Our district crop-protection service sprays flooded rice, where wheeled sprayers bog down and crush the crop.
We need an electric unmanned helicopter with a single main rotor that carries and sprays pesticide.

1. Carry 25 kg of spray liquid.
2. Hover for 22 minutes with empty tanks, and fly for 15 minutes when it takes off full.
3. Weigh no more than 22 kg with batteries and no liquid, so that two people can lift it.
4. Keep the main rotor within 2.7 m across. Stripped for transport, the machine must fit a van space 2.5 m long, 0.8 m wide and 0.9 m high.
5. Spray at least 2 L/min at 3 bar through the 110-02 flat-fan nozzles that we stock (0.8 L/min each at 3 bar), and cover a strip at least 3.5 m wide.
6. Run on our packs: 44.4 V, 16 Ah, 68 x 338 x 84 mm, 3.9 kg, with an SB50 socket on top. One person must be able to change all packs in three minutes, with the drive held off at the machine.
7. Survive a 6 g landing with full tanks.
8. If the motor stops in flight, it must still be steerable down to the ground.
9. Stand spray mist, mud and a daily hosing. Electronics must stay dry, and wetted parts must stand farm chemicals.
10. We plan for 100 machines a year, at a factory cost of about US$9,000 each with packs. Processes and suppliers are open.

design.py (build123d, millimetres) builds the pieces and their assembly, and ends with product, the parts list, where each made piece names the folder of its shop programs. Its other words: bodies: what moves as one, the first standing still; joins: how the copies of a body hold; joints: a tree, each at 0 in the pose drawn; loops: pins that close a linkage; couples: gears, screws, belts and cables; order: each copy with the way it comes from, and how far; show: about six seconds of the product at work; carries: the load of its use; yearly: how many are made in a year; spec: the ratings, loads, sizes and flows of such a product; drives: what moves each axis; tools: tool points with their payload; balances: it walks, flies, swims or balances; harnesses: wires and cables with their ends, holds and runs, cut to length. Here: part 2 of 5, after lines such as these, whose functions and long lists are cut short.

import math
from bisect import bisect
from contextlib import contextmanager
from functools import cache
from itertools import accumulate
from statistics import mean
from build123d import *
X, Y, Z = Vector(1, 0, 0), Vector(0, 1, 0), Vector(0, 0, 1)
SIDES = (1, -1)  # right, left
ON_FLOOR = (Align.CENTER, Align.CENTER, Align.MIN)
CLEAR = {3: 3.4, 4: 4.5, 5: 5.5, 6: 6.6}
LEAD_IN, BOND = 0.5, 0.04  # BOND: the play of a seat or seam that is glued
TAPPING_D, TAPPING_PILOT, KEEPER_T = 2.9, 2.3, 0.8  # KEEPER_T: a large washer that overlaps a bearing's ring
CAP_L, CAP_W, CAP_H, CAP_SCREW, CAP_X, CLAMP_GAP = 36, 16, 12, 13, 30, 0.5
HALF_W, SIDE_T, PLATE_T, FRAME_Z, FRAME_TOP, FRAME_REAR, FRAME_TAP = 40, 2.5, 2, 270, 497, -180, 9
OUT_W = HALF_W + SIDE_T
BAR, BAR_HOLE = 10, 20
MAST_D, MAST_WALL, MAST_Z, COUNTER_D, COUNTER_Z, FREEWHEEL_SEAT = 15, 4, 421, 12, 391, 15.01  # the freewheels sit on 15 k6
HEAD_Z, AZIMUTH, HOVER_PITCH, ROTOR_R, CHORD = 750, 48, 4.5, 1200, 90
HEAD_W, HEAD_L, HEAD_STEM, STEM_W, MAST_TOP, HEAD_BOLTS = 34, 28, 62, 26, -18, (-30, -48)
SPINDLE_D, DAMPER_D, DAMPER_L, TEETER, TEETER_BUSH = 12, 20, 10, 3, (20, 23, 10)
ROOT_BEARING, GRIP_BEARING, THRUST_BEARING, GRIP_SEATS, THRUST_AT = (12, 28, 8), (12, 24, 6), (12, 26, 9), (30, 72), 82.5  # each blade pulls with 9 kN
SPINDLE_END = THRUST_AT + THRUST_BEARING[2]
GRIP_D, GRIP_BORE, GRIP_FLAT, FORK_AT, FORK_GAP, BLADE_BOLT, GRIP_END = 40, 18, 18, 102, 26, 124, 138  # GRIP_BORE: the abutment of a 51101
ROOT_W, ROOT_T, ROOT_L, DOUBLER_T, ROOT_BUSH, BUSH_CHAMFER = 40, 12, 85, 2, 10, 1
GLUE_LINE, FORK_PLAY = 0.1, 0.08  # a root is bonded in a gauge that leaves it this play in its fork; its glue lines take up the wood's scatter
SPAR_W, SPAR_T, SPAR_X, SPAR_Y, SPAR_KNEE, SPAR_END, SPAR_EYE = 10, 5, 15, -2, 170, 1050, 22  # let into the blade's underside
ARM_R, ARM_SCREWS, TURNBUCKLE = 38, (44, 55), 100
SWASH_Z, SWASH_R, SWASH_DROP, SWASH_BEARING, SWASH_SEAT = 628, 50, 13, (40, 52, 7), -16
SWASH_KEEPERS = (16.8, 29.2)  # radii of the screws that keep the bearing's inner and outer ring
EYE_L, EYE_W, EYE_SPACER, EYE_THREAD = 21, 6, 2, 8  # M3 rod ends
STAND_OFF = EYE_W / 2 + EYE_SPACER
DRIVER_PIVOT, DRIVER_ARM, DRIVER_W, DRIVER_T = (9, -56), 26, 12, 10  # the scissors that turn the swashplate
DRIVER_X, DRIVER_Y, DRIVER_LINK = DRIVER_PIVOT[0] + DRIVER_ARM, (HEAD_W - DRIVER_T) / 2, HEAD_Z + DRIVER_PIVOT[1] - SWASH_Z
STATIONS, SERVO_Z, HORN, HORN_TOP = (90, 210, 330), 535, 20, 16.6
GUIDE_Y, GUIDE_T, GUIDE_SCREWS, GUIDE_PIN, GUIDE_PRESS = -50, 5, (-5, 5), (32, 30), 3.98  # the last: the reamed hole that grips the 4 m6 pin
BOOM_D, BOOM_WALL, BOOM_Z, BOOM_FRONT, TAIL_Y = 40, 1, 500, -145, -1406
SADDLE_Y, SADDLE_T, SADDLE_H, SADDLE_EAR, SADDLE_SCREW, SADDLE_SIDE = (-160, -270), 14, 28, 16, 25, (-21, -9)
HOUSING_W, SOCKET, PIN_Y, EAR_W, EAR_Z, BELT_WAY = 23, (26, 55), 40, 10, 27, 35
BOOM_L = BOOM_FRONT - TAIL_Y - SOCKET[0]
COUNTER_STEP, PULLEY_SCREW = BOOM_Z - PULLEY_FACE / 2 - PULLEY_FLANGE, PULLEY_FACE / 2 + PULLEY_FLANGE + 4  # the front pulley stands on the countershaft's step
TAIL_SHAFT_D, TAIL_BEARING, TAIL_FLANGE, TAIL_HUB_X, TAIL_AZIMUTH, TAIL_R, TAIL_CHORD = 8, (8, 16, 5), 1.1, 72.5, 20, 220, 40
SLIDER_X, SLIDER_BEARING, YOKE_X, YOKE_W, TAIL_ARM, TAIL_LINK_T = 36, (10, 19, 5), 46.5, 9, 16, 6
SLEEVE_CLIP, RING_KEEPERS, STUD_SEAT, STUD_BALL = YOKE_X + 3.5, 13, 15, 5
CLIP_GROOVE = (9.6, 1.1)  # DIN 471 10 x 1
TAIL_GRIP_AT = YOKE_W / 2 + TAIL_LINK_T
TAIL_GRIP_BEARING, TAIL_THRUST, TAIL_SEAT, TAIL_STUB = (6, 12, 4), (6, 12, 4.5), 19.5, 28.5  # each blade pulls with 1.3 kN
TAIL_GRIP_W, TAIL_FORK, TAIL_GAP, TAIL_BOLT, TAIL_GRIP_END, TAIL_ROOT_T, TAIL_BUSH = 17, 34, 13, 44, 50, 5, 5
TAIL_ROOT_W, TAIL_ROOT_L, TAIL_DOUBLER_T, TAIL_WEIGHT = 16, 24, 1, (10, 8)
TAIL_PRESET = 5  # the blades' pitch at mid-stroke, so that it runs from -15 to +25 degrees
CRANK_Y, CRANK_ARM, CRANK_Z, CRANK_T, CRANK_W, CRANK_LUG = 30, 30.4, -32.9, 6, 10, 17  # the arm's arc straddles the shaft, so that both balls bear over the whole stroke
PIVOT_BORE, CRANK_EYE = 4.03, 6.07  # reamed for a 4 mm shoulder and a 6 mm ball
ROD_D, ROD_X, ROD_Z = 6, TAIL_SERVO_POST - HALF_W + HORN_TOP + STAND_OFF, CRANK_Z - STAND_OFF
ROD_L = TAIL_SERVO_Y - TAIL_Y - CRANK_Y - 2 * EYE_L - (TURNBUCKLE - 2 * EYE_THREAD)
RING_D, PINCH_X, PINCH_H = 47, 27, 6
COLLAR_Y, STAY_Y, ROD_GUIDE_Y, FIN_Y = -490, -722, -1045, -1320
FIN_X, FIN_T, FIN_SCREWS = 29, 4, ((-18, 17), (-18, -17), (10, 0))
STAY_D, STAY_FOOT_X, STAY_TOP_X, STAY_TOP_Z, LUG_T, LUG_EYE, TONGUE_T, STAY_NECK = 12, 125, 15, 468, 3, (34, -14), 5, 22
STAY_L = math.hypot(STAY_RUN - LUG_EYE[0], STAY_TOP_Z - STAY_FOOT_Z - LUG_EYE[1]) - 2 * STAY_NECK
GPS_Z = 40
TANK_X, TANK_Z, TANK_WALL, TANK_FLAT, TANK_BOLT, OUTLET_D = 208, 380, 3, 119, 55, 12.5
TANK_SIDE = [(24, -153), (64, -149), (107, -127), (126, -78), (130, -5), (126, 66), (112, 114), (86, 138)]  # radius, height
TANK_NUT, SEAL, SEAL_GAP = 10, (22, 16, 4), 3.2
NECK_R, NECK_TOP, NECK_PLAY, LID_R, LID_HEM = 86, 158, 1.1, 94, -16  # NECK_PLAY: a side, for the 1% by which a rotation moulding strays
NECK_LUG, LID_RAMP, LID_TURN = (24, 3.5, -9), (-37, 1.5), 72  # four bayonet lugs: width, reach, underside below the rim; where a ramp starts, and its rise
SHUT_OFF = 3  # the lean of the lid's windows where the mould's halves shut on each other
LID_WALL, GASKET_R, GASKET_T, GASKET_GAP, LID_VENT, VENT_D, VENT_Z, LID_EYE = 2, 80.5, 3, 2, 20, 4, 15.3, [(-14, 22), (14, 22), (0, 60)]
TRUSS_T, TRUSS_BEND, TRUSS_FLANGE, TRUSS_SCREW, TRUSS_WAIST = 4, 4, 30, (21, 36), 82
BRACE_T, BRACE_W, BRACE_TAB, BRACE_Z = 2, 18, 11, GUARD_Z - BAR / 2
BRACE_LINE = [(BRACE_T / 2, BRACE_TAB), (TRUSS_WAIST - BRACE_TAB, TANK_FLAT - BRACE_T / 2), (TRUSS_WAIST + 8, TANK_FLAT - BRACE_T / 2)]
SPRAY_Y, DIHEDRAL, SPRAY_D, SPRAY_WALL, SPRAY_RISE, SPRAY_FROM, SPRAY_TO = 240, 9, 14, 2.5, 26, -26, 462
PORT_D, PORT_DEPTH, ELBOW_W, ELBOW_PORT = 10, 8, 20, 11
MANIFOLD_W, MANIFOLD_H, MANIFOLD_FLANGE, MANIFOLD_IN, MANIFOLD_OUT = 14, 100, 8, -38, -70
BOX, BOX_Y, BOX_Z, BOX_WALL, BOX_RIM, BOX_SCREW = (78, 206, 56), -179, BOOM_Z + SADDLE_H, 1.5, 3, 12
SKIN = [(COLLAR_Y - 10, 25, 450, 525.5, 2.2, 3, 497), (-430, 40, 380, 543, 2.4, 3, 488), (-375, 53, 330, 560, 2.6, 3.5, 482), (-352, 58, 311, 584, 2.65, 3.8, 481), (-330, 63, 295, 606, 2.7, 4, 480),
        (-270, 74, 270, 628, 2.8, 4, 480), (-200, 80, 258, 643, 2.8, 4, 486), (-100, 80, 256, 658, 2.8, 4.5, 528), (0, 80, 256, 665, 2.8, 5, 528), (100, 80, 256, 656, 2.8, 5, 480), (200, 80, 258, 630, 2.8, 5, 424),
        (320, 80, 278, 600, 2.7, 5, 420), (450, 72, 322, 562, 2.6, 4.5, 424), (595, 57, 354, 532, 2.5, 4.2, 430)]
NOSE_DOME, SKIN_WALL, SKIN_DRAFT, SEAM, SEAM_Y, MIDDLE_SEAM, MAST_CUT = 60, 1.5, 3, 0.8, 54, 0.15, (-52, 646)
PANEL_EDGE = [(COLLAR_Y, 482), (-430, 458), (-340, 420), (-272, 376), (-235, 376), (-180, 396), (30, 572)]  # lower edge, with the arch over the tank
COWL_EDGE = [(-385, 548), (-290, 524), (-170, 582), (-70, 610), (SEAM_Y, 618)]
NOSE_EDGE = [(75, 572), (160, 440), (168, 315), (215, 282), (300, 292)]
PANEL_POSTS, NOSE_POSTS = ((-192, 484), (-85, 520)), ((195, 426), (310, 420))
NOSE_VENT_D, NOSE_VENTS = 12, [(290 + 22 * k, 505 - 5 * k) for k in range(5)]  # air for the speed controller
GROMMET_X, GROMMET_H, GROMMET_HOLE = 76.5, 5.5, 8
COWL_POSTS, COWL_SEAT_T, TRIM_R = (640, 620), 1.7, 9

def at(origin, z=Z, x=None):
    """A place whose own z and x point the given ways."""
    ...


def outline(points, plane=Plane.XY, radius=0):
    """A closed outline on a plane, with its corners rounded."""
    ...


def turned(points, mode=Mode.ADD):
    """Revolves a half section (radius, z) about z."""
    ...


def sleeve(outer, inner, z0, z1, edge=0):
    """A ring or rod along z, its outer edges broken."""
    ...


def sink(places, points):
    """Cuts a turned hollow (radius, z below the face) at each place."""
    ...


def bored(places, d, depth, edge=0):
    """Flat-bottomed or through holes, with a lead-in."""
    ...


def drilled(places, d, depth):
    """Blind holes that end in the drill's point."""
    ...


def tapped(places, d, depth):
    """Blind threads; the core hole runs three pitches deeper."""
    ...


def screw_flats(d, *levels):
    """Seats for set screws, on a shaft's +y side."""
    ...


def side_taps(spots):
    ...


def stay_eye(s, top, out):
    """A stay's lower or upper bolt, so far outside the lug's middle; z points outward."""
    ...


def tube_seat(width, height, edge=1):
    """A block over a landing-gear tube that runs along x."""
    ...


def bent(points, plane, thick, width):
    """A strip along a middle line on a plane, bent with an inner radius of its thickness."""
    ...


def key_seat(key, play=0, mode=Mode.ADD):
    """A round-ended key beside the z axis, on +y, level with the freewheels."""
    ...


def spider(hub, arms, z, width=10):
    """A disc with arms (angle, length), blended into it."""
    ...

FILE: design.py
def swash_keepers(outer):
    """The screws whose washers keep the swash bearing's outer ring from above, or its inner ring from below."""
    face = at((SWASH_KEEPERS[1], 0, SWASH_SEAT + SWASH_BEARING[2])) if outer else at((SWASH_KEEPERS[0], 0, SWASH_SEAT), -Z)
    return [Rot(0, 0, a) * face for a in STATIONS]


def make_swash_fixed_ring():
    reach, pin_face = SWASH_R - STAND_OFF, GUIDE_PIN[0] + 10
    with BuildPart() as ring:
        extrude(spider(30, [*((a, reach) for a in STATIONS), (270, pin_face)], SWASH_SEAT - 1.5), amount=SWASH_BEARING[2] + 1.5)
        bored([(0, 0, SWASH_SEAT + SWASH_BEARING[2])], SWASH_BEARING[1] + BOND, SWASH_BEARING[2], LEAD_IN)
        bored([(0, 0, 0)], SWASH_BEARING[1] - 3, 20)
        tapped([Rot(0, 0, a) * at((reach, 0, -SWASH_DROP), X) for a in STATIONS], 3, 9)
        bored(swash_keepers(True), 3, 10)  # M3
        drilled([at((0, -pin_face, -SWASH_DROP), -Y)], GUIDE_PRESS, 11)  # reamed for the guide pin
    return ring.part


def make_swash_turning_ring():
    """Two arms take the pitch links, and two the drivers."""
    reach, seat, top, flank = ARM_R - STAND_OFF, (SWASH_BEARING[0] - BOND) / 2, SWASH_SEAT + SWASH_BEARING[2], DRIVER_Y - STAND_OFF
    with BuildPart() as ring:
        extrude(spider(22.5, [(90, reach), (270, reach)], -5), amount=10)
        extrude(spider(22.5, [(0, DRIVER_X + 4), (180, DRIVER_X + 4)], -5, 2 * flank), amount=10)
        turned([(0, SWASH_SEAT), (seat - LEAD_IN, SWASH_SEAT), (seat, SWASH_SEAT + LEAD_IN), (seat, top), (seat + 1.5, top), (seat + 1.5, -5), (0, -5)])
        bored([(0, 0, 5)], 30 + BOND, 10, LEAD_IN)
        bored([(0, 0, 5)], 27, 25)
        tapped([at((0, s * reach, 0), Y * s) for s in SIDES], 3, 9)
        bored([at((s * DRIVER_X, s * flank, 0), Y * s) for s in SIDES], 3, 2 * flank)  # M3
        tapped(swash_keepers(False), 3, 6)
    return ring.part


def make_ball_spacer():
    with BuildPart() as spacer:
        sleeve(5, 3.1, 0, EYE_SPACER)
    return spacer.part


# ---------------------------------------------------------------- rotor head

def make_head_block():
    """Origin: where spindle and mast cross; the spindle lies along x, and teeters about y."""
    w, stem = HEAD_W / 2, STEM_W / 2
    with BuildPart() as head:
        with BuildSketch(Plane.XZ) as side:
            half = [(stem, -HEAD_STEM), (stem, -22), (HEAD_L, -13), (HEAD_L, 13), (12, 17)]
            Polygon(*half, *[(-x, z) for x, z in half[::-1]], align=None)
            fillet(side.vertices().filter_by_position(Axis.Y, -23, -21), 5.5)
        extrude(amount=w, both=True)
        with Locations(*[(0, s * w, -34) for s in SIDES]):
            Box(2 * HEAD_L, HEAD_W - STEM_W, 32, mode=Mode.SUBTRACT)  # the stem's waist
        ends, flanks = [at((s * HEAD_L, 0, 0), X * s) for s in SIDES], [at((0, s * w, 0), Y * s) for s in SIDES]
        bored(ends, DAMPER_D, DAMPER_L, LEAD_IN)
        bored(ends[:1], SPINDLE_D + 2, 2 * HEAD_L)  # its edges stop the teeter
        bored(flanks, TEETER_BUSH[1] - 0.02, TEETER_BUSH[2], LEAD_IN)
        bored(flanks[:1], TEETER_BUSH[0] + 1, HEAD_W)
        bored([at((0, 0, -HEAD_STEM), -Z)], MAST_D + 0.02, HEAD_STEM + MAST_TOP, LEAD_IN)
        drilled([at((0, 0, -HEAD_STEM), -Z)], MAST_D - 0.25, HEAD_STEM + MAST_TOP + 1)
        bored([at((stem, 0, z), X) for z in HEAD_BOLTS], 5.1, STEM_W)
        tapped([at((s * DRIVER_PIVOT[0], s * w, DRIVER_PIVOT[1]), Y * s) for s in SIDES], 3, 8)
    return head.part


def make_trunnion():
    """The spindle passes through it. It takes the rotor's torque and lift into two bushes, so that the dampers only centre the teeter."""
    w = HEAD_W / 2
    with BuildPart() as pin:
        sleeve(TEETER_BUSH[0] - 0.04, 0, -w, w, LEAD_IN)
        bored([(0, 0, w)], 4, HEAD_W)  # M4
        bored([at((TEETER_BUSH[0] / 2, 0, 0), X)], SPINDLE_D + 0.02, TEETER_BUSH[0])
    return pin.part


def make_damper():
    with BuildPart() as damper:
        sleeve(DAMPER_D + 0.5, SPINDLE_D - 0.5, 0, DAMPER_L, LEAD_IN)  # its wall is squeezed by 11%
    return damper.part


def make_spindle():
    with BuildPart() as spindle:
        sleeve(SPINDLE_D, 0, -SPINDLE_END, SPINDLE_END, 0.3)
        tapped([at((0, 0, s * SPINDLE_END), Z * s) for s in SIDES], 8, 16)
    return spindle.part


def make_grip_spacer():
    with BuildPart() as spacer:
        sleeve(15.5, SPINDLE_D + 0.1, 0, GRIP_SEATS[0] - HEAD_L)
    return spacer.part


def make_blade_grip():
    """z runs out along the blade from the mast, x toward the leading edge, y down."""
    r, root = GRIP_D / 2, GRIP_SEATS[0]
    with BuildPart() as grip:
        turned([(0, root), (r - 3, root), (r, root + 7), (r, GRIP_END - 4), (r - 2, GRIP_END), (0, GRIP_END)])
        bored([at((0, 0, root), -Z)], ROOT_BEARING[1] + BOND, ROOT_BEARING[2], LEAD_IN)
        for d, floor in ((GRIP_BEARING[1] + 0.5, GRIP_SEATS[1]), (GRIP_BEARING[1] + BOND, GRIP_SEATS[1] + GRIP_BEARING[2])):
            bored([at((0, 0, root), -Z)], d, floor - root)
        for d, floor in ((GRIP_BORE, root), (THRUST_BEARING[1] + 0.2, THRUST_AT)):  # a solid web backs the thrust bearing's whole track
            bored([(0, 0, GRIP_END)], d, GRIP_END - floor)
        with Locations((0, 0, FORK_AT)):
            Box(GRIP_D + 2, FORK_GAP, GRIP_END, align=ON_FLOOR, mode=Mode.SUBTRACT)
        with Locations(*[(0, s * (GRIP_FLAT + 2), BLADE_BOLT - 12) for s in SIDES]):
            Box(GRIP_D, 4, GRIP_END, align=ON_FLOOR, mode=Mode.SUBTRACT)  # seats of the blade bolt and its nut
        with Locations((GRIP_FLAT + 2, 0, 0)):
            Box(4, GRIP_D, ARM_SCREWS[1] + 7, align=ON_FLOOR, mode=Mode.SUBTRACT)  # seat of the pitch arm
        bored([at((0, r, BLADE_BOLT), Y)], 6.1, GRIP_D)
        bored([at((GRIP_FLAT, 0, z), X) for z in ARM_SCREWS], 4, 10)  # M4
    return grip.part


def make_pitch_arm():
    """In the grip's frame. Its ball lies on the teeter axis, so that teeter neither moves the link nor changes the pitch."""
    foot, end = GRIP_FLAT + 6, STAND_OFF
    with BuildPart() as arm:
        with BuildSketch(Plane.XZ) as side:
            Polygon((GRIP_FLAT, 61), (GRIP_FLAT, 31), (ARM_R - 5, 17), (ARM_R - 5, end), (ARM_R + 5, end), (ARM_R + 5, 21), (foot, 37), (foot, 61), align=None)
            fillet([v for v in side.vertices() if round(v.Y) in (17, 21, 37)], 6)
        extrude(amount=5, both=True)
        bored([at((foot, 0, z), X) for z in ARM_SCREWS], CLEAR[4], 6)
        tapped([at((ARM_R, 0, end), -Z)], 3, 9)
    return arm.part


def make_driver_arm():
    with BuildPart() as arm:
        with BuildSketch():
            SlotCenterToCenter(DRIVER_ARM, 10)
            with GridLocations(DRIVER_ARM, 0, 2, 1):
                Circle(PIVOT_BORE / 2, mode=Mode.SUBTRACT)
        extrude(amount=DRIVER_W / 2 - 0.05, both=True)
    return arm.part


def make_driver_link():
    """Origin: its elbow; it hangs along x."""
    length = DRIVER_LINK - EYE_L
    with BuildPart() as link:
        with BuildSketch():
            SlotCenterPoint((length / 2, 0), (0, 0), 8)
            split(bisect_by=Plane.YZ.offset(length), keep=Keep.BOTTOM)
            Circle(1.5, mode=Mode.SUBTRACT)  # M3
        extrude(amount=DRIVER_T / 2, both=True)
        tapped([at((length, 0, 0), X)], 3, EYE_THREAD + 1)
    return link.part


def blade_section(z, nose, chord, thick, edge):
    """A section across the span, its leading edge at x = nose: a symmetric NACA four-digit foil with a blunt trailing edge."""
    foil = lambda u: 5 * thick * (0.2969 * u**0.5 - 0.126 * u - 0.3516 * u**2 + 0.2843 * u**3 - 0.1036 * u**4) + edge * u / 2
    spots = [((k / 10) ** 2, math.copysign(1, k)) for k in range(-10, 11)]
    points = [Vector(nose - chord * u, s * foil(u), z) for u, s in spots]
    return Face(Wire([Edge.make_spline(points, parameters=list(range(len(points)))), Edge.make_line(points[-1], points[0])]))


def blade(length, chord, thick, root_w, root_t, root_l, blend):
    """A blade along z from its bolt: the foil swells into a flat root with a round end. thick: inboard and at the tip, in chords."""
    nose, r = 0.27 * chord, root_w / 2
    swollen = [blade_section(z, nose, chord, 2.6 * root_t, 0.8) for z in (-r - 1, root_l)]
    loft([*swollen, *[blade_section(z, nose, chord, t * chord, 0.8) for z, t in zip((root_l + blend, length + 1), thick)]], ruled=True)
    with BuildSketch(Plane.XZ) as plan:
        with BuildLine():
            ThreePointArc((-r, 0), (0, -r), (r, 0))
            Polyline((r, 0), (r, root_l - 2), (nose + 1, root_l + 0.9 * blend), (nose + 1, length - 0.2 * chord), (nose - 0.2 * chord, length), (nose - chord - 1, length),
                     (nose - chord - 1, root_l + 1.2 * blend), (-r, root_l - 2), (-r, 0))
        make_face()
    extrude(plan.sketch, amount=root_t / 2, both=True, mode=Mode.INTERSECT)


def spar_plan(play):
    """The spar's outline in the blade, so much larger all round."""
    with BuildSketch(Plane((0, SPAR_Y, 0), x_dir=Z, z_dir=Y)) as plan:
        with BuildLine():
            FilletPolyline((0, 0), (SPAR_KNEE, SPAR_X), (SPAR_END, SPAR_X), radius=300)
            offset(amount=SPAR_W / 2 + play)
        make_face()
        Circle(SPAR_EYE / 2 + play)
        fillet(plan.vertices().filter_by_position(Axis.X, 5, SPAR_EYE), 20)
    return plan.sketch


def make_main_blade():
    with BuildPart() as wing:
        blade(ROTOR_R - BLADE_BOLT, CHORD, (0.12, 0.12), ROOT_W, ROOT_T, ROOT_L, 80)
        bored([at((0, ROOT_T / 2, 0), Y)], ROOT_BUSH, ROOT_T)
        extrude(spar_plan(0.2), amount=ROOT_T, dir=Y, mode=Mode.SUBTRACT)
    return wing.part


def make_blade_spar():
    """Runs behind the leading edge from tip to root, where its eye lies round the bushes. It balances the blade at a quarter of the chord, and stiffens it in torsion."""
    with BuildPart() as spar:
        extrude(spar_plan(0), amount=SPAR_T, dir=Y)
        bored([at((0, ROOT_T / 2, 0), Y)], ROOT_BUSH + 0.1, ROOT_T)
    return spar.part


def root_bush(bolt, spigot, flange, root, gap):
    """Fills the fork beside a blade's root, so that the bolt is only sheared, and clamps through solid metal. Its chamfer leads into the fork."""
    bore, r, end, top = bolt / 2 + 0.05, spigot / 2 - 0.05, 0.2 - root / 2, (gap - FORK_PLAY - root) / 2
    turned([(bore, end), (r - 0.3, end), (r, end + 0.3), (r, 0), (flange / 2, 0), (flange / 2, top - BUSH_CHAMFER), (flange / 2 - BUSH_CHAMFER, top), (bore, top)])


def make_root_bush():
    with BuildPart() as bush:
        root_bush(6, ROOT_BUSH, 30, ROOT_T + 2 * (GLUE_LINE + DOUBLER_T), FORK_GAP)
    return bush.part


def doubler(width, length, bush, thick):
    """Bonded on both faces of a blade's root."""
    with BuildSketch() as plan:
        SlotCenterPoint(((length - width / 2) / 2, 0), (0, 0), width)
        Circle(bush / 2 + 0.05, mode=Mode.SUBTRACT)
    extrude(plan.sketch, amount=thick)


def make_root_doubler():
    with BuildPart() as plate:
        doubler(ROOT_W, ROOT_L, ROOT_BUSH, DOUBLER_T)
    return plate.part


# ---------------------------------------------------------------- tail boom

def make_tail_boom():
    """z runs forward from its rear end."""
    with BuildPart() as boom:
        sleeve(BOOM_D, BOOM_D - 2 * BOOM_WALL, 0, BOOM_L)
        bored([at((BOOM_D / 2, 0, PIN_Y - SOCKET[0]), X)], 3.2, 5)  # for the screw that clocks the tail housing
    return boom.part


def make_boom_saddle():
    with BuildPart() as saddle:
        with BuildSketch(Plane.XZ):
            with Locations((0, -(SADDLE_H + CLAMP_GAP) / 2)):
                Rectangle(2 * HALF_W, SADDLE_H - CLAMP_GAP)
            Circle(BOOM_D / 2, mode=Mode.SUBTRACT)
        extrude(amount=SADDLE_T / 2, both=True)
        tapped([(s * SADDLE_SCREW, 0, 0) for s in SIDES], 4, 13)
        side_taps([(0, z) for z in SADDLE_SIDE])
    return saddle.part


def make_boom_cap():
    with BuildPart() as cap:
        with BuildSketch(Plane.XZ) as side:
            half = [(SADDLE_SCREW + 5, CLAMP_GAP), (SADDLE_SCREW + 5, SADDLE_EAR), (18.5, SADDLE_EAR), (BOX_SCREW + 4.5, SADDLE_H)]
            Polygon(*half, *[(-x, z) for x, z in half[::-1]], align=None)
            fillet(side.vertices().filter_by_position(Axis.X, -20, 20).group_by(Axis.Y)[0], 3.2)
            Circle(BOOM_D / 2, mode=Mode.SUBTRACT)
        extrude(amount=SADDLE_T / 2, both=True)
        bored([(s * SADDLE_SCREW, 0, SADDLE_EAR) for s in SIDES], CLEAR[4], SADDLE_EAR)
        bored([(s * BOX_SCREW, 0, SADDLE_H) for s in SIDES], 4, SADDLE_H)  # M4
    return cap.part


def boom_ring(length):
    """Finishes a fitting as a ring on the boom (along y), slit on its right, with ears for an M3 pinch bolt."""
    Cylinder(RING_D / 2, length, rotation=(90, 0, 0))
    with Locations((PINCH_X - 1.5, 0, 0)):
        Box(13, 10, 2 * PINCH_H)
    Cylinder(BOOM_D / 2, 4 * length, rotation=(90, 0, 0), mode=Mode.SUBTRACT)
    with Locations((PINCH_X, 0, 0)):
        Box(20, 4 * length, 2, mode=Mode.SUBTRACT)
    bored([(PINCH_X, 0, PINCH_H)], CLEAR[3], 2 * PINCH_H)


def rod_eye(length):
    with Locations((ROD_X, 0, ROD_Z - 0.3)):
        Cylinder(ROD_D / 2 + 1, length, rotation=(90, 0, 0), mode=Mode.SUBTRACT)


def make_stay_clamp():
    """Takes both stays, guides the pushrod and carries the satellite aerial."""
    here = Pos(0, -STAY_Y, -BOOM_Z)
    with BuildPart() as clamp:
        extrude(outline([(-12, -15), (-12, ROD_Z), (-5, ROD_Z - 7), (5, ROD_Z - 7), (12, ROD_Z), (12, -15)], Plane.XZ), amount=9, both=True)
        eyes = [here * stay_eye(s, True, LUG_T / 2) for s in SIDES]
        with Locations(*[eye * Pos(0, 0, -4) for eye in eyes]):
            Cylinder(6.5, 8)
        turned([(0, 21), (8, 21), (7, GPS_Z - 9), (18, GPS_Z - 2), (18, GPS_Z), (0, GPS_Z)])
        boom_ring(22)
        rod_eye(30)
        bored(eyes, 5, 9)  # for heat-set inserts
    return clamp.part


def make_rod_guide():
    with BuildPart() as guide:
        with BuildSketch(Plane.XZ):
            SlotCenterPoint((0, ROD_Z + 8), (0, ROD_Z), 13)
        extrude(amount=4, both=True)
        boom_ring(12)
        rod_eye(12)
    return guide.part


def make_fairing_collar():
    """Closes the canopy's tail."""
    with BuildPart() as collar:
        with BuildSketch(Plane.XZ.offset(-10)):
            with Locations((0, 3)):
                Circle(26)
        extrude(amount=4)
        boom_ring(20)
    return collar.part


def make_fin_clamp():
    with BuildPart() as clamp:
        extrude(outline([(-25, -27), (18, -5), (18, 5), (-25, 27)], Plane.YZ.offset(-FIN_X), 5), amount=21)
        boom_ring(56)
        bored([at((-FIN_X, y, z), -X) for y, z in FIN_SCREWS], 5, 7)  # for heat-set inserts
    return clamp.part


def make_fin():
    """A ladder that keeps the tail rotor off the ground. Origin: the middle of its clamp."""
    front = lambda z: 4 + (z + 40) * 0.22
    rear = lambda z: -54 + (z + 40) * 0.12
    with BuildPart() as fin:
        with BuildSketch(Plane.YZ):
            add(outline([(24, 6), (24, -12), (front(-40), -40), (front(-352), -352), (rear(-352), -352), (rear(34), 34), (-30, 34)], radius=7))
            for top, low in ((-34, -92), (-100, -210), (-218, -334)):
                add(outline([(front(top) - 9, top), (front(low) - 9, low), (rear(low) + 9, low), (rear(top) + 9, top)], radius=4), mode=Mode.SUBTRACT)
            with Locations(*FIN_SCREWS):
                Circle(CLEAR[4] / 2, mode=Mode.SUBTRACT)
        extrude(amount=-FIN_T)
    return fin.part


def make_stay():
    with BuildPart() as stay:
        sleeve(STAY_D, STAY_D - 2, 0, STAY_L)
    return stay.part


def make_stay_end():
    """Origin: its eye; the spigot points along z."""
    r, plug = STAY_D / 2, STAY_D / 2 - 1.08
    with BuildPart() as end:
        turned([(0, -7), (r - 2, -7), (r, -5), (r, STAY_NECK), (plug, STAY_NECK), (plug, STAY_NECK + 14.5), (plug - LEAD_IN, STAY_NECK + 15), (0, STAY_NECK + 15)])
        with Locations(*[(s * (TONGUE_T / 2 + 3), 0, 3) for s in SIDES]):
            Box(6, 2 * STAY_D, 24, mode=Mode.SUBTRACT)
        bored([at((r, 0, 0), X)], CLEAR[4], STAY_D)
    return end.part


def make_pushrod():
    with BuildPart() as rod:
        sleeve(ROD_D, 0, 0, ROD_L)
        tapped([at((0, 0, 0), -Z), (0, 0, ROD_L)], 3, EYE_THREAD + 1)
    return rod.part


# ---------------------------------------------------------------- tail rotor

def make_tail_housing():
    """Origin: on the tail shaft, which lies along x, midway between its bearings."""
    w, front = HOUSING_W, SOCKET[1]
    with BuildPart() as housing:
        with BuildSketch(Plane.YZ) as side:
            with Locations(((front - 26) / 2, 0)):
                Rectangle(front + 26, 2 * w)
            fillet(side.vertices().group_by(Axis.X)[0], 12)
        extrude(amount=w, both=True)
        with Locations((0, front - 8, w)):
            Box(2 * EAR_W, 16, EAR_Z + 5 - w, align=ON_FLOOR)  # ears of the clamp
        with Locations(*[((w + SLIDER_X + 5) / 2, CRANK_Y, s * (CRANK_LUG - 4)) for s in SIDES]):
            Box(SLIDER_X + 5 - w, 10, 8)  # they carry the bellcrank
        with BuildSketch():
            with Locations((0, 2)):
                RectangleRounded(34, 38, 5.5)
        extrude(amount=w, both=True, mode=Mode.SUBTRACT)  # room for the pulley; its wall is too near the belt for a tooth to jump
        bored([at((0, front, 0), Y)], BOOM_D, front - SOCKET[0], LEAD_IN)
        bored([at((0, front, 0), Y)], BELT_WAY, front - 15)
        with Locations((0, (front + 15) / 2, 14)):
            Box(3.4, front - 15, EAR_Z, align=ON_FLOOR, mode=Mode.SUBTRACT)  # slit
        bored([at((w, 0, 0), X)], TAIL_BEARING[1] + BOND, 2 * w)
        bored([at((EAR_W, front - 8, EAR_Z), X)], CLEAR[4], EAR_W)
        bored([at((EAR_W, front - 8, EAR_Z), X)], 4, 2 * EAR_W)  # M4
        bored([at((w, PIN_Y, 0), X)], 3, 5)  # M3
        bored([at((SLIDER_X, CRANK_Y, s * CRANK_LUG), Z * s) for s in SIDES], 3, 8)  # M3
    return housing.part


def make_tail_shaft():
    """z is the machine's x; the collar takes the rotor's thrust."""
    r, face, end = TAIL_SHAFT_D / 2, HOUSING_W + TAIL_FLANGE, TAIL_HUB_X + 8
    with BuildPart() as shaft:
        sleeve(TAIL_SHAFT_D, 0, -face, end, LEAD_IN)
        sleeve(10.4, 0, face, face + 1.5)
        screw_flats(TAIL_SHAFT_D, PULLEY_SCREW, TAIL_HUB_X)
        tapped([at((0, 0, -face), -Z)], 4, 9)
    return shaft.part


def make_tail_hub():
    """z runs along the blades, x along the shaft."""
    stub = TAIL_GRIP_BEARING[0] / 2
    half = [(8, 6), (5, 9), (stub + 0.8, 9), (stub + 0.8, TAIL_GRIP_AT), (stub, TAIL_GRIP_AT), (stub, TAIL_STUB - 0.3), (stub - 0.3, TAIL_STUB), (0, TAIL_STUB)]
    with BuildPart() as hub:
        turned([*[(r, -z) for r, z in half[::-1]], *half])
        bored([at((8, 0, 0), X)], TAIL_SHAFT_D + 0.02, 16)
        bored([at((0, 8, 0), Y)], 4, 16)  # M4, a set screw from each side
        tapped([at((0, 0, s * TAIL_STUB), Z * s) for s in SIDES], 4, 8.5)
    return hub.part


def make_tail_grip():
    """z runs out along the blade, y toward its trailing edge."""
    w, seat, ear = TAIL_GRIP_W / 2, TAIL_GRIP_BEARING[1] + BOND, (Y * TAIL_ARM).rotate(Axis.Z, TAIL_PRESET)
    with BuildPart() as grip:
        with BuildSketch(Plane.XY.offset(TAIL_GRIP_AT)):
            RectangleRounded(2 * w, 2 * w, 4)
        extrude(amount=TAIL_GRIP_END - TAIL_GRIP_AT)
        with BuildSketch(Plane.XY.offset(TAIL_GRIP_AT)):
            Polygon((4 - w, w - 4), (w - 4, w - 4), (ear.X, ear.Y), align=None)
            offset(amount=4)
        extrude(amount=8)
        bored([at((0, 0, TAIL_GRIP_AT), -Z)], seat, TAIL_GRIP_BEARING[2], 0.3)
        bored([(0, 0, TAIL_GRIP_END)], seat, TAIL_GRIP_END - TAIL_SEAT)
        bored([(0, 0, TAIL_GRIP_END)], 10, TAIL_GRIP_END)
        with Locations((0, 0, TAIL_FORK)):
            Box(TAIL_GAP, 2 * w, TAIL_GRIP_END, align=ON_FLOOR, mode=Mode.SUBTRACT)
        bored([at((w, 0, TAIL_BOLT), X)], 3.1, 2 * w)
        bored([(ear.X, ear.Y, TAIL_GRIP_AT + 8)], 3, 8)  # M3
    return grip.part


def make_tail_blade():
    with BuildPart() as wing:
        blade(TAIL_R - TAIL_BOLT, TAIL_CHORD, (0.12, 0.1), TAIL_ROOT_W, TAIL_ROOT_T, TAIL_ROOT_L, 20)
        bored([at((0, TAIL_ROOT_T / 2, 0), Y)], TAIL_BUSH, TAIL_ROOT_T)
    return wing.part


def make_tail_bush():
    with BuildPart() as bush:
        root_bush(3, TAIL_BUSH, 12, TAIL_ROOT_T + 2 * (GLUE_LINE + TAIL_DOUBLER_T), TAIL_GAP)
    return bush.part


def make_tail_doubler():
    with BuildPart() as plate:
        doubler(TAIL_ROOT_W, TAIL_ROOT_L, TAIL_BUSH, TAIL_DOUBLER_T)
    return plate.part


def make_tail_weight():
    """One on each end of a blade's bolt; they cancel three quarters of the moment with which the whirling blade seeks flat pitch."""
    with BuildPart() as weight:
        sleeve(TAIL_WEIGHT[0], 3.1, 0, TAIL_WEIGHT[1])
    return weight.part


def make_pitch_sleeve():
    """z is the machine's x. Bearing and yoke lie between its flange and a circlip."""
    seat, end, bore = SLIDER_X - SLIDER_BEARING[2] / 2, SLEEVE_CLIP + 3, TAIL_SHAFT_D / 2 + 0.015
    r = (SLIDER_BEARING[0] - BOND) / 2
    floor, far = CLIP_GROOVE[0] / 2, SLEEVE_CLIP + CLIP_GROOVE[1]
    groove = [(r, SLEEVE_CLIP), (floor, SLEEVE_CLIP), (floor, far), (r, far)]
    with BuildPart() as slider:
        turned([(bore, seat - 1.5), (6.2, seat - 1.5), (6.2, seat), (r, seat), *groove, (r, end - 0.3), (r - 0.3, end), (bore, end)])
    return slider.part


def make_pitch_yoke():
    """Origin: level with its pins; z along the shaft, x along the blades."""
    with BuildPart() as yoke:
        with BuildSketch() as plan:
            Circle(7.5)
            Rectangle(YOKE_W, 2 * TAIL_ARM + 8)
            fillet([v for v in plan.vertices() if 1 < abs(v.Y) < 8], 3.2)
        extrude(amount=3.5, both=True)
        sleeve(12.6, 0, SLIDER_X + SLIDER_BEARING[2] / 2 - YOKE_X, 0)
        Hole(SLIDER_BEARING[0] / 2)
        bored([at((YOKE_W / 2, s * TAIL_ARM, 0), X) for s in SIDES], 3, YOKE_W)  # M3
    return yoke.part


def make_pitch_ring():
    """z along the shaft; its two ball studs lie on x. The bearing sits between a shoulder and two washers."""
    face = SLIDER_BEARING[2] / 2
    with BuildPart() as ring:
        with BuildSketch(Plane.XY.offset(-4)):
            Circle(RING_KEEPERS + 3)
            Rectangle(2 * STUD_SEAT, 40, mode=Mode.INTERSECT)
        extrude(amount=4 + face)
        with GridLocations(2 * STUD_SEAT - 4, 0, 2, 1):
            Box(4, 7, 8)
        bored([(0, 0, face)], SLIDER_BEARING[1] + BOND, SLIDER_BEARING[2], 0.3)
        bored([(0, 0, face)], SLIDER_BEARING[1] - 2.5, 8)
        bored([at((s * STUD_SEAT, 0, 0), X * s) for s in SIDES] + [(0, s * RING_KEEPERS, face) for s in SIDES], 3, 7)  # M3
    return ring.part


def make_tail_link():
    length = TAIL_HUB_X - YOKE_X
    with BuildPart() as link:
        with BuildSketch():
            SlotCenterToCenter(length, 7.5)
            with GridLocations(length, 0, 2, 1):
                Circle(2.05, mode=Mode.SUBTRACT)
        extrude(amount=TAIL_LINK_T / 2 - 0.1, both=True)
    return link.part


def make_bellcrank():
    """A fork that pushes the pitch ring from above and below, so that the sleeve can't cock. Origin: its pivot, level with the shaft."""
    w, reach, jaw, low, back = CRANK_W / 2, ROD_X - SLIDER_X, CRANK_LUG + 0.1, CRANK_Z, 11.5
    top, tip = CRANK_LUG + CRANK_T - 0.1, -CRANK_Y - 6.5
    with BuildPart() as crank:
        with BuildSketch(Plane.YZ) as side:
            Polygon((tip, -top), (-w, -top), (-w, low), (w, low), (back + CRANK_T, -jaw), (back + CRANK_T, jaw), (back, top), (tip, top), (tip, jaw), (back, jaw), (back, -jaw), (tip, -jaw), align=None)
            fillet([side.vertices().sort_by_distance(corner)[0] for corner in ((back, jaw, 0), (back, -jaw, 0), (-w, -top, 0))], 5.2)
        extrude(amount=w, both=True)
        with Locations((reach / 2, 0, low)):
            Box(CRANK_W - reach, CRANK_W, CRANK_T, align=ON_FLOOR)
        with Locations((w, -18.5, 0)):
            Box(3, 13, 2 * top + 2, mode=Mode.SUBTRACT)  # room for the yoke's corners and the link screws' heads at the slider's inner end
        bored([(0, 0, top)], PIVOT_BORE, top - low)
        bored([(0, -CRANK_ARM, -jaw)], CRANK_EYE, CRANK_T)  # takes the lower ball, and so keeps the ring from turning
        with BuildSketch(Plane((0, -CRANK_Y, jaw))):
            SlotCenterToCenter(2, CRANK_EYE, rotation=90)
        extrude(amount=CRANK_T, mode=Mode.SUBTRACT)
        bored([(reach, 0, low + CRANK_T)], 3, CRANK_T)  # M3
    return crank.part


# ---------------------------------------------------------------- spray gear

def tank_body(inset, top):
    """The barrel with its neck up to top, so far inside the outer face."""
    side = [Vector(p) for p in TANK_SIDE]
    ways = [X, *((b - a).normalized() for a, b in zip(side, side[2:])), (side[-1] - side[-2]).normalized()]
    side = [p + Z.cross(way) * inset for p, way in zip(side, ways)]
    neck = NECK_R - inset
    with BuildPart() as body:
        with BuildSketch(Plane.XZ):
            with BuildLine():
                Spline(*side[:-1], (neck, side[-1].Y), tangents=[X, Vector(-1, 0.7)])
                Polyline((neck, side[-1].Y), (neck, top), (0, top), (0, side[0].Y), side[0])
            make_face()
        revolve()
        Box(400, 2 * (TANK_FLAT - inset), 600, mode=Mode.INTERSECT)  # flats for the brackets
    return body.part


def neck_lugs(section, mode=Mode.ADD):
    """Four stretches of a ring (radius, z from the rim), their ends square to the mould's halves."""
    with BuildSketch(Plane.XY.offset(NECK_TOP)) as cross:
        with PolarLocations(0, 2, angular_range=180):
            Rectangle(2 * LID_R, NECK_LUG[0])
    with BuildPart() as lugs:
        turned([(r, NECK_TOP + z) for r, z in section])
        extrude(cross.sketch, amount=LID_HEM, mode=Mode.INTERSECT)
    add(lugs.part, mode=mode)


def tank_outside():
    _, reach, low = NECK_LUG
    with BuildPart() as tank:
        add(tank_body(0, NECK_TOP))
        neck_lugs([(NECK_R - 1, low), (NECK_R + reach, low), (NECK_R + reach, low + 3), (NECK_R - 1, low + 5)])
    return tank.part


def make_tank():
    inside, low = NECK_R - TANK_WALL, NECK_LUG[2]
    with BuildPart() as tank:
        add(tank_outside())
        add(tank_body(TANK_WALL, NECK_TOP + 1), mode=Mode.SUBTRACT)
        neck_lugs([(inside - 0.2, low), (inside + 0.7, low + 2.3), (inside - 0.2, low + 4.6)], Mode.SUBTRACT)  # the melt sinks into the lugs
        bored([at((0, a * TANK_FLAT, b * TANK_BOLT), Y * a) for a in SIDES for b in SIDES], TANK_NUT + 0.5, 2 * TANK_WALL)
        bored([at((0, 0, TANK_SIDE[0][1]), -Z)], OUTLET_D, 2 * TANK_WALL)
    return tank.part


def make_tank_nut():
    """Blind, so that nothing leaks along its thread. Its step stops on the wall's inner face, which sets the seal's squeeze whatever the wall's thickness."""
    r, step, flange, seat, tip = TANK_NUT / 2, SEAL[1] / 2, SEAL[0] / 2 + 0.5, TANK_WALL + SEAL_GAP, 1
    with BuildPart() as nut:
        turned([(0, tip), (r - LEAD_IN, tip), (r, tip + LEAD_IN), (r, TANK_WALL), (step, TANK_WALL), (step, seat), (flange, seat), (flange, seat + 1.5), (6, seat + 1.5), (6, 15.5), (5.5, 16), (0, 16)])
        with Locations(*[(s * 7, 0, seat + 3) for s in SIDES]):
            Box(4, 12, 10, align=ON_FLOOR, mode=Mode.SUBTRACT)  # for a 10 mm spanner
        tapped([at((0, 0, tip), -Z)], 6, 9)
    return nut.part


SKIRT_R = NECK_R + NECK_LUG[1] + NECK_PLAY


def lid_quarters(section, side):
    """Four times round the lid, what lies of a ring (radius, z) within a side view (y, z)."""
    with BuildPart() as one:
        turned(section)
        extrude(outline(side, Plane.YZ), amount=LID_R, mode=Mode.INTERSECT)
    with BuildPart() as four:
        with PolarLocations(0, 4):
            add(one.part)
    return four.part


def lid_windows():
    """Through them the mould forms each ledge's ramp, land and stop. They lie outside the gasket."""
    stop, land, inner, (start, rise) = NECK_LUG[0] / 2 + 0.05, NECK_LUG[2], NECK_R + NECK_PLAY + 0.1, LID_RAMP
    low, top, lean = land - 2, 6, math.tan(math.radians(SHUT_OFF))
    return lid_quarters([(inner, low), (SKIRT_R + 0.3, low), (SKIRT_R + 0.6, top), (inner - (top - low) * lean, top)],
                        [(start, land - rise), (-stop - 2, land), (stop, land), (stop + (top - land) * lean, top), (start - (top - land + rise) * lean, top)])

def make_tank_lid():
    """A twist to the right runs four ramps under the neck's lugs, and so squeezes a foam ring. Origin: the neck's rim."""
    flat, rise, top, ledge, outer = GASKET_R - 2, 14, GASKET_GAP + LID_WALL, NECK_LUG[2] - 2.6, SKIRT_R + LID_WALL
    inner, back = NECK_R + NECK_PLAY, NECK_LUG[0] / 2 + 2
    with BuildPart() as lid:
        with BuildSketch(Plane.XZ):
            with BuildLine():
                Polyline((flat, GASKET_GAP), (SKIRT_R, GASKET_GAP), (SKIRT_R + 0.3, LID_HEM + 2), (LID_R - LID_WALL, LID_HEM), (LID_R, LID_HEM), (LID_R, LID_HEM + 1), (outer + 0.3, LID_HEM + 3),
                         (outer, top - 0.8), (outer - 0.8, top), (flat, top))
                TangentArc((0, rise + LID_WALL), (flat, top), tangent=X)
                Line((0, rise + LID_WALL), (0, rise))
                TangentArc((0, rise), (flat, GASKET_GAP), tangent=X)
            make_face()
        revolve()
        turned([(GASKET_R - 1.2, top - 1), (GASKET_R - 1, -1), (GASKET_R + 0.2, -1), (GASKET_R + 0.3, top - 1)])  # the gasket is stretched over this rib
        add(lid_quarters([(inner + 0.2, ledge), (SKIRT_R + 1, ledge), (SKIRT_R + 1, top - 1), (inner, top - 1)],
                         [(LID_RAMP[0] + 0.5, ledge), (back, ledge), (back + 0.3, top - 1), (LID_RAMP[0] + 0.2, top - 1)]))
        add(lid_windows(), mode=Mode.SUBTRACT)
        with Locations((0, 0, LID_HEM)), PolarLocations(outer + 0.7, 24, 7.5):
            Cone(1.2, 1, top - 2 - LID_HEM, align=ON_FLOOR)  # ribs for a gloved hand
        with BuildPart():  # the handle
            with BuildSketch(Plane.XZ) as side:
                Polygon((-26, rise + 0.2), (26, rise + 0.2), (8, 64), (-8, 64), align=None)
                fillet(side.vertices().group_by(Axis.Y)[-1], 10)
                add(outline(LID_EYE, radius=5), mode=Mode.SUBTRACT)
            extrude(amount=2, both=True)
            extrude(outline([(-1.5, rise), (1.5, rise), (0.9, 65), (-0.9, 65)], Plane.YZ), amount=30, both=True, mode=Mode.INTERSECT)
        bored([(0, LID_VENT, 17)], VENT_D, 6)  # for the vent valve
    return lid.part


def make_lid_gasket():
    with BuildPart() as gasket:
        sleeve(2 * NECK_R + 1, 2 * GASKET_R, 0, GASKET_T)
    return gasket.part


def truss_sketch():
    """The open web of a tank bracket, from the end of its bend outward; x counts from the side plate."""
    root, reach, waist = TRUSS_T + TRUSS_BEND, TANK_X - OUT_W, TRUSS_WAIST
    high = TRUSS_SCREW[1] + 9
    with BuildSketch() as web:
        half = [(root, high), (root + 10, high), (waist, 24), (reach - 3, TANK_BOLT + 10), (reach + 10, TANK_BOLT + 10)]
        Polygon(*[(x, -z) for x, z in half], *half[::-1], align=None)
        fillet(web.vertices().filter_by_position(Axis.X, root + 1, 400), 8)
        windows = [[(root + 10, 32), (root + 10, -32), (waist - 14, 0)], [(reach - 4, 42), (reach - 4, -42), (waist + 14, 0)]]
        for window in windows:
            add(outline(window, radius=4), mode=Mode.SUBTRACT)
        with Locations(*[(waist, s * (TANK_Z - BRACE_Z)) for s in SIDES]):
            Circle(CLEAR[4] / 2, mode=Mode.SUBTRACT)  # the brace takes the lower one
        with Locations(*[(reach, s * TANK_BOLT) for s in SIDES]):
            Circle(CLEAR[6] / 2, mode=Mode.SUBTRACT)
    return web.sketch


def make_tank_bracket():
    """Its web lies on z = 0, against the tank; its flange stands on x = 0, against the side plate."""
    root, high = TRUSS_T + TRUSS_BEND, TRUSS_SCREW[1] + 9
    with BuildPart() as bracket:
        extrude(truss_sketch(), amount=TRUSS_T)
        with BuildSketch(Plane.XZ) as bend:
            Polygon((0, 0), (root + 1, 0), (root + 1, TRUSS_T), (TRUSS_T, TRUSS_T), (TRUSS_T, TRUSS_FLANGE), (0, TRUSS_FLANGE), align=None)
            fillet(bend.vertices().sort_by_distance((TRUSS_T, TRUSS_T, 0))[0], TRUSS_BEND)
            fillet(bend.vertices().sort_by_distance((0, 0, 0))[0], root)
        extrude(amount=high, both=True)
        bored([at((TRUSS_T, s * TRUSS_SCREW[1], TRUSS_SCREW[0]), X) for s in SIDES], CLEAR[4], TRUSS_T)
    return bracket.part


def make_tank_brace():
    """A V from the side plate to both brackets' waists, which holds the tank fore and aft. x counts from the side plate."""
    with BuildPart() as brace:
        bent([*[(x, -y) for x, y in BRACE_LINE[::-1]], *BRACE_LINE], Plane.XY, BRACE_T, BRACE_W)
        bored([at((BRACE_T, 0, 0), X), *(at((TRUSS_WAIST, s * TANK_FLAT, 0), Y * s) for s in SIDES)], CLEAR[4], BRACE_T)
    return brace.part


def make_arm_saddle():
    """Clamps on the skid's toe, and sets the arm's rise; for transport it comes off with the arm."""
    top = SPRAY_RISE + SPRAY_D / 2 + 6
    with BuildPart() as saddle:
        tube_seat(20, top)
        tapped([at((0, s * CAP_SCREW, CLAMP_GAP), -Z) for s in SIDES], 4, 9)
        bored([at((0, CAP_L / 2, SPRAY_RISE), Y)], SPRAY_D + 0.1, CAP_L, LEAD_IN)
        bored([(0, s * 9, top) for s in SIDES], 4, 9)  # M4
    return saddle.part


def make_spray_arm():
    with BuildPart() as arm:
        sleeve(SPRAY_D, SPRAY_D - 2 * SPRAY_WALL, SPRAY_FROM, SPRAY_TO)
        bored([at((0, 0, SPRAY_FROM), -Z)], PORT_D, PORT_DEPTH)  # M10 x 1
    return arm.part


def make_nozzle_elbow():
    """Origin: the arm's end; z runs outward, x down."""
    with BuildPart() as elbow:
        with BuildSketch(Plane.XZ) as side:
            with Locations((2, 3)):
                Rectangle(ELBOW_W + 4, 34)
            fillet(side.vertices().group_by(Axis.Y)[-1].sort_by(Axis.X)[0], 8)
        extrude(amount=ELBOW_W / 2 - 1, both=True)
        bored([at((0, 0, -14), -Z)], SPRAY_D + 0.2, 14, LEAD_IN)
        drilled([at((0, 0, 0), -Z)], 6, ELBOW_PORT)
        tapped([at((ELBOW_W / 2 + 4, 0, ELBOW_PORT), X)], PORT_D, PORT_DEPTH)
        drilled([at((ELBOW_W / 2 + 4, 0, ELBOW_PORT), X)], PORT_D - 1, 17)
    return elbow.part


def make_manifold():
    """Hangs under the frame; feeds both arms and the middle nozzle."""
    w, ear = MANIFOLD_W, BAR_HOLE + 7
    with BuildPart() as manifold:
        with BuildSketch(Plane.XZ) as side:
            half = [(ear, 0), (ear, -MANIFOLD_FLANGE), (9, -MANIFOLD_FLANGE), (9, MANIFOLD_IN + 16), (w, MANIFOLD_IN + 10), (w, MANIFOLD_OUT - 10), (9, MANIFOLD_OUT - 16), (9, -MANIFOLD_H)]
            Polygon(*half[::-1], *[(-x, z) for x, z in half], align=None)
            fillet([v for v in side.vertices() if abs(v.X) < 10 and v.Y > 1 - MANIFOLD_H], 5.5)
        extrude(amount=9, both=True)
        bored([(s * BAR_HOLE, 0, 0) for s in SIDES], CLEAR[4], MANIFOLD_FLANGE)
        tapped([at((0, 0, -MANIFOLD_H), -Z), at((w, 0, MANIFOLD_IN), X)], PORT_D, PORT_DEPTH)
        drilled([at((0, 0, -MANIFOLD_H), -Z)], PORT_D - 1, MANIFOLD_H + MANIFOLD_IN + 2)
        drilled([at((w, 0, MANIFOLD_IN), X)], PORT_D - 1, w - 2)
        bored([at((w, 0, MANIFOLD_OUT), X)], PORT_D, 2 * w)  # M10 x 1
    return manifold.part


# ---------------------------------------------------------------- canopy

def skin_rows(wall):
    """The canopy's rows, so far inside its face, at even steps on curves that never overshoot."""
    slant = lambda row, i: math.sqrt(1 + mean(((b[i] - a[i]) / (b[0] - a[0])) ** 2 for a, b in zip(SKIN, SKIN[1:]) if row in (a, b)))
    rows = [(r[0], *(r[i] + way * wall * slant(r, i) for i, way in ((1, -1), (2, 1), (3, -1))), *r[4:]) for r in SKIN]
    y, w, low, high, above, below, mid = rows.pop()
    for f in (1, 0.99, 0.97, 0.93, 0.87, 0.8, 0.7, 0.6, 0.5, 0.4, 0.3, 0.2, 0.12):
        run = math.sqrt(1 - f * f)
        size = f * (1 - 0.3 * run)
        rows.append((y - NOSE_DOME + (NOSE_DOME - wall) * run, w * size, mid + (low - mid) * size, mid + (high - mid) * size, above, below, mid))
    steps = [math.hypot(b[0] - a[0], max(abs(v - u) for u, v in zip(a[1:4], b[1:4]))) for a, b in zip(rows, rows[1:])]
    rates = [[(v - u) / h for u, v in zip(a, b)] for a, b, h in zip(rows, rows[1:], steps)]
    slopes = [rates[0], *([2 * p * q / (p + q) if p * q > 0 else 0 for p, q in zip(a, b)] for a, b in zip(rates, rates[1:])), rates[-1]]
    marks, even = [0, *accumulate(steps)], []
    for i in range(44):
        s = marks[-1] * i / 43
        k = min(bisect(marks, s), len(steps)) - 1
        t, h = (s - marks[k]) / steps[k], steps[k]
        even.append([(1 + 2 * t) * (1 - t) ** 2 * a + t * (1 - t) ** 2 * h * p + t * t * (3 - 2 * t) * b + t * t * (t - 1) * h * q for a, b, p, q in zip(rows[k], rows[k + 1], slopes[k], slopes[k + 1])])
    return even


def skin_curve(row, side):
    """One side of a section, from keel to crown; it leaves the middle plane with the forming tool's draft."""
    y, w, low, high, above, below, mid = row
    lean, fine = w * math.tan(math.radians(SKIN_DRAFT)), []
    for k in range(801):
        turn = math.pi * k / 800
        height, power = (low - mid, below) if k < 400 else (high - mid, above)
        out = math.sin(turn) ** (2 / power) if 0 < k < 800 else 0
        fine.append(Vector(side * w * out, y, mid + (height - math.copysign(lean * out, height)) * abs(math.cos(turn)) ** (2 / power)))
    run = [0, *accumulate((b - a).length for a, b in zip(fine, fine[1:]))]
    spots = [(bisect(run, s := run[-1] * k / 18) - 1, s) for k in range(1, 18)]
    points = [fine[0], *(fine[i] + (fine[i + 1] - fine[i]) * ((s - run[i]) / (run[i + 1] - run[i])) for i, s in spots), fine[-1]]
    ways = [Vector(way * side * w, 0, lean).normalized() * (run[-1] / 18) for way in SIDES]
    return Edge.make_spline(points, ways, parameters=list(range(19)), scale=False)


@cache
def skin(wall, side):
    """The canopy as a solid: its right (1) or left (-1) half, or all of it (0)."""
    wires = []
    for row in skin_rows(wall):
        curve = skin_curve(row, side or 1)
        wires.append(Wire([curve, Edge.make_line(curve @ 1, curve @ 0) if side else skin_curve(row, -1)]))
    return Solid.make_loft(wires)


def shell(trim, posts):
    """What lies of the canopy's right wall within a trim line (y, z), with holes for grommets."""
    add(skin(0, 1))
    extrude(outline(trim, Plane.YZ.offset(MIDDLE_SEAM / 2), TRIM_R), amount=100, mode=Mode.INTERSECT)
    add(skin(SKIN_WALL, 0), mode=Mode.SUBTRACT)
    bored([at((100, y, z), X) for y, z in posts], GROMMET_HOLE, 40)


PANEL_TRIM = [*PANEL_EDGE, (SEAM_Y, PANEL_EDGE[-1][1]), *COWL_EDGE[::-1], (COWL_EDGE[0][0], 600), (PANEL_EDGE[0][0], 600)]
NOSE_TRIM = [(SEAM_Y + SEAM, 700), (SEAM_Y + SEAM, NOSE_EDGE[0][1]), *NOSE_EDGE, (NOSE_EDGE[-1][0] + 20, 240), (600, 240), (600, 700)]
COWL_TRIM = [(COWL_EDGE[0][0] + SEAM, 700), (COWL_EDGE[0][0] + SEAM, COWL_EDGE[0][1] + SEAM), *((y, z + SEAM) for y, z in COWL_EDGE[1:]), (SEAM_Y, MAST_CUT[1]), MAST_CUT, (MAST_CUT[0], 700)]
COWL_SEATS = [Pos(0, y, z) for y, z in zip(SADDLE_Y, COWL_POSTS)]


@cache
def make_right_panel():
    with BuildPart() as panel:
        shell(PANEL_TRIM, PANEL_POSTS)
    return panel.part


def make_left_panel():
    with BuildPart() as panel:
        add(make_right_panel())
        mirror(about=Plane.YZ, mode=Mode.REPLACE)
    return panel.part


@cache
def make_right_nose():
    with BuildPart() as nose:
        shell(NOSE_TRIM, NOSE_POSTS)
        bored([at((100, y, z), X) for y, z in NOSE_VENTS], NOSE_VENT_D, 40)
    return nose.part


def make_left_nose():
    with BuildPart() as nose:
        add(make_right_nose())
        mirror(about=Plane.YZ, mode=Mode.REPLACE)
    return nose.part


def dimples(lift):
    """Presses flat seats for the cowl's two screws into its crown, so far above their posts."""
    r = 7 - lift / 3
    sink(COWL_SEATS, [(0, lift), (r, lift), (r + 36, lift + 24), (0, lift + 24)])


def make_top_cowl():
    """The hump over the avionics; open round the mast and to the front, so that it comes off with the rotor on."""
    with BuildPart() as room:
        add(skin(SKIN_WALL, 0))
        dimples(0)
    with BuildPart() as cowl:
        add(skin(0, 0))
        extrude(outline(COWL_TRIM, Plane.YZ, TRIM_R), amount=100, both=True, mode=Mode.INTERSECT)
        dimples(COWL_SEAT_T)
        add(room.part, mode=Mode.SUBTRACT)
        bored([seat * Pos(0, 0, COWL_SEAT_T) for seat in COWL_SEATS], CLEAR[4], 2 * SKIN_WALL)
    return cowl.part


# ---------------------------------------------------------------- bought parts

CAP_HEAD = {3: (5.5, 2.5), 4: (7, 3), 5: (8.5, 4), 6: (10, 5), 8: (13, 6)}  # ISO 4762: head, key
BUTTON_HEAD = {3: (5.7, 1.65, 2), 4: (7.6, 2.2, 2.5), 6: (10.5, 3.3, 4)}  # ISO 7380: head, height, key
LOCK_NUT = {3: (5.5, 2.4, 4), 4: (7, 3.2, 5), 5: (8, 4.7, 6.2), 6: (10, 5.2, 7)}  # ISO 10511: across flats, hexagon, height


def hexagon(flats, z0, z1, mode=Mode.ADD):
    with BuildSketch(Plane.XY.offset(z0)) as section:
        RegularPolygon(flats / 2, 6, major_radius=False)
    extrude(section.sketch, amount=z1 - z0, mode=mode)


def make_cap_screw(d, length):
    head, key = CAP_HEAD[d]
    with BuildPart() as screw:
        turned([(0, -length), (d / 2, -length), (d / 2, 0), (head / 2, 0), (head / 2, 0.9 * d), (head / 2 - 0.1 * d, d), (0, d)])
        hexagon(key, 0.45 * d, d, Mode.SUBTRACT)
    return screw.part


def make_button_screw(d, length):
    head, high, key = BUTTON_HEAD[d]
    with BuildPart() as screw:
        turned([(0, -length), (d / 2, -length), (d / 2, 0), (head / 2, 0), (head / 2, 0.15 * high), (0.4 * head, 0.6 * high), (0.62 * key, high), (0, high)])
        hexagon(key, 0.4 * high, high, Mode.SUBTRACT)
    return screw.part


def make_wafer_screw():
    """Its head is low enough to lie under a pack's pad."""
    with BuildPart() as screw:
        turned([(0, -8), (2, -8), (2, 0), (4, 0), (4, 0.5), (3.6, 0.9), (0, 0.9)])
        hexagon(2, -1, 0.9, Mode.SUBTRACT)
    return screw.part


def make_shoulder_screw(d, length, thread, reach):
    with BuildPart() as screw:
        turned([(0, -length - reach), (thread / 2, -length - reach), (thread / 2, -length), (d / 2, -length), (d / 2, 0), (d - 0.5, 0), (d - 0.5, d - 1), (0, d - 1)])
        hexagon(d / 2, d / 2 - 0.5, d - 1, Mode.SUBTRACT)
    return screw.part


def make_thumb_screw():
    with BuildPart() as screw:
        turned([(0, -12), (2, -12), (2, 0), (6, 0), (6, 3), (8, 3), (8, 6.5), (7.5, 7), (0, 7)])
    return screw.part


def make_set_screw(d, length):
    with BuildPart() as screw:
        sleeve(d, 0, -length, 0, 0.1 * d)
        hexagon(d / 2, -d / 2, 0, Mode.SUBTRACT)
    return screw.part


def make_tapping_screw():
    with BuildPart() as screw:
        turned([(0, -9.5), (0.3, -9.5), (TAPPING_D / 2, -7.2), (TAPPING_D / 2, 0), (2.75, 0), (2.75, 1.4), (1.8, 2.4), (0, 2.4)])
        with Locations((0, 0, 2.4)), PolarLocations(0, 2, angular_range=180):
            Box(3, 0.7, 2.4, mode=Mode.SUBTRACT)
    return screw.part


def make_circlip(groove, band, lug, gap, thick):
    """As it sits in its groove, open toward -y; band and lug count outward from the groove's floor, so they are negative in a bore."""
    r = groove / 2
    with BuildPart() as clip:
        with BuildSketch():
            Circle(max(r, r + band))
            Circle(min(r, r + band), mode=Mode.SUBTRACT)
            Rectangle(gap, groove, align=(Align.CENTER, Align.MAX), mode=Mode.SUBTRACT)
            spread = math.degrees(math.asin((gap + 0.9 * abs(lug)) / (groove + lug)))
            with PolarLocations(r + lug / 2, 2, 270 - spread, 4 * spread):
                Circle(0.48 * abs(lug))
                Circle(0.22 * abs(lug), mode=Mode.SUBTRACT)
        extrude(amount=thick)
    return clip.part


def make_key(key):
    with BuildPart() as feather:
        key_seat(key)
    return feather.part


def keyway(key, z0, z1, out):
    """A groove along z on +y; out: it is cut outward from a bore, else into a rim."""
    width, height, _, radius = key
    with Locations((0, radius + out * (height + 0.1), z0)):
        Box(width, height + 1, z1 - z0, align=(Align.CENTER, Align.MAX if out else Align.MIN, Align.MIN), mode=Mode.SUBTRACT)
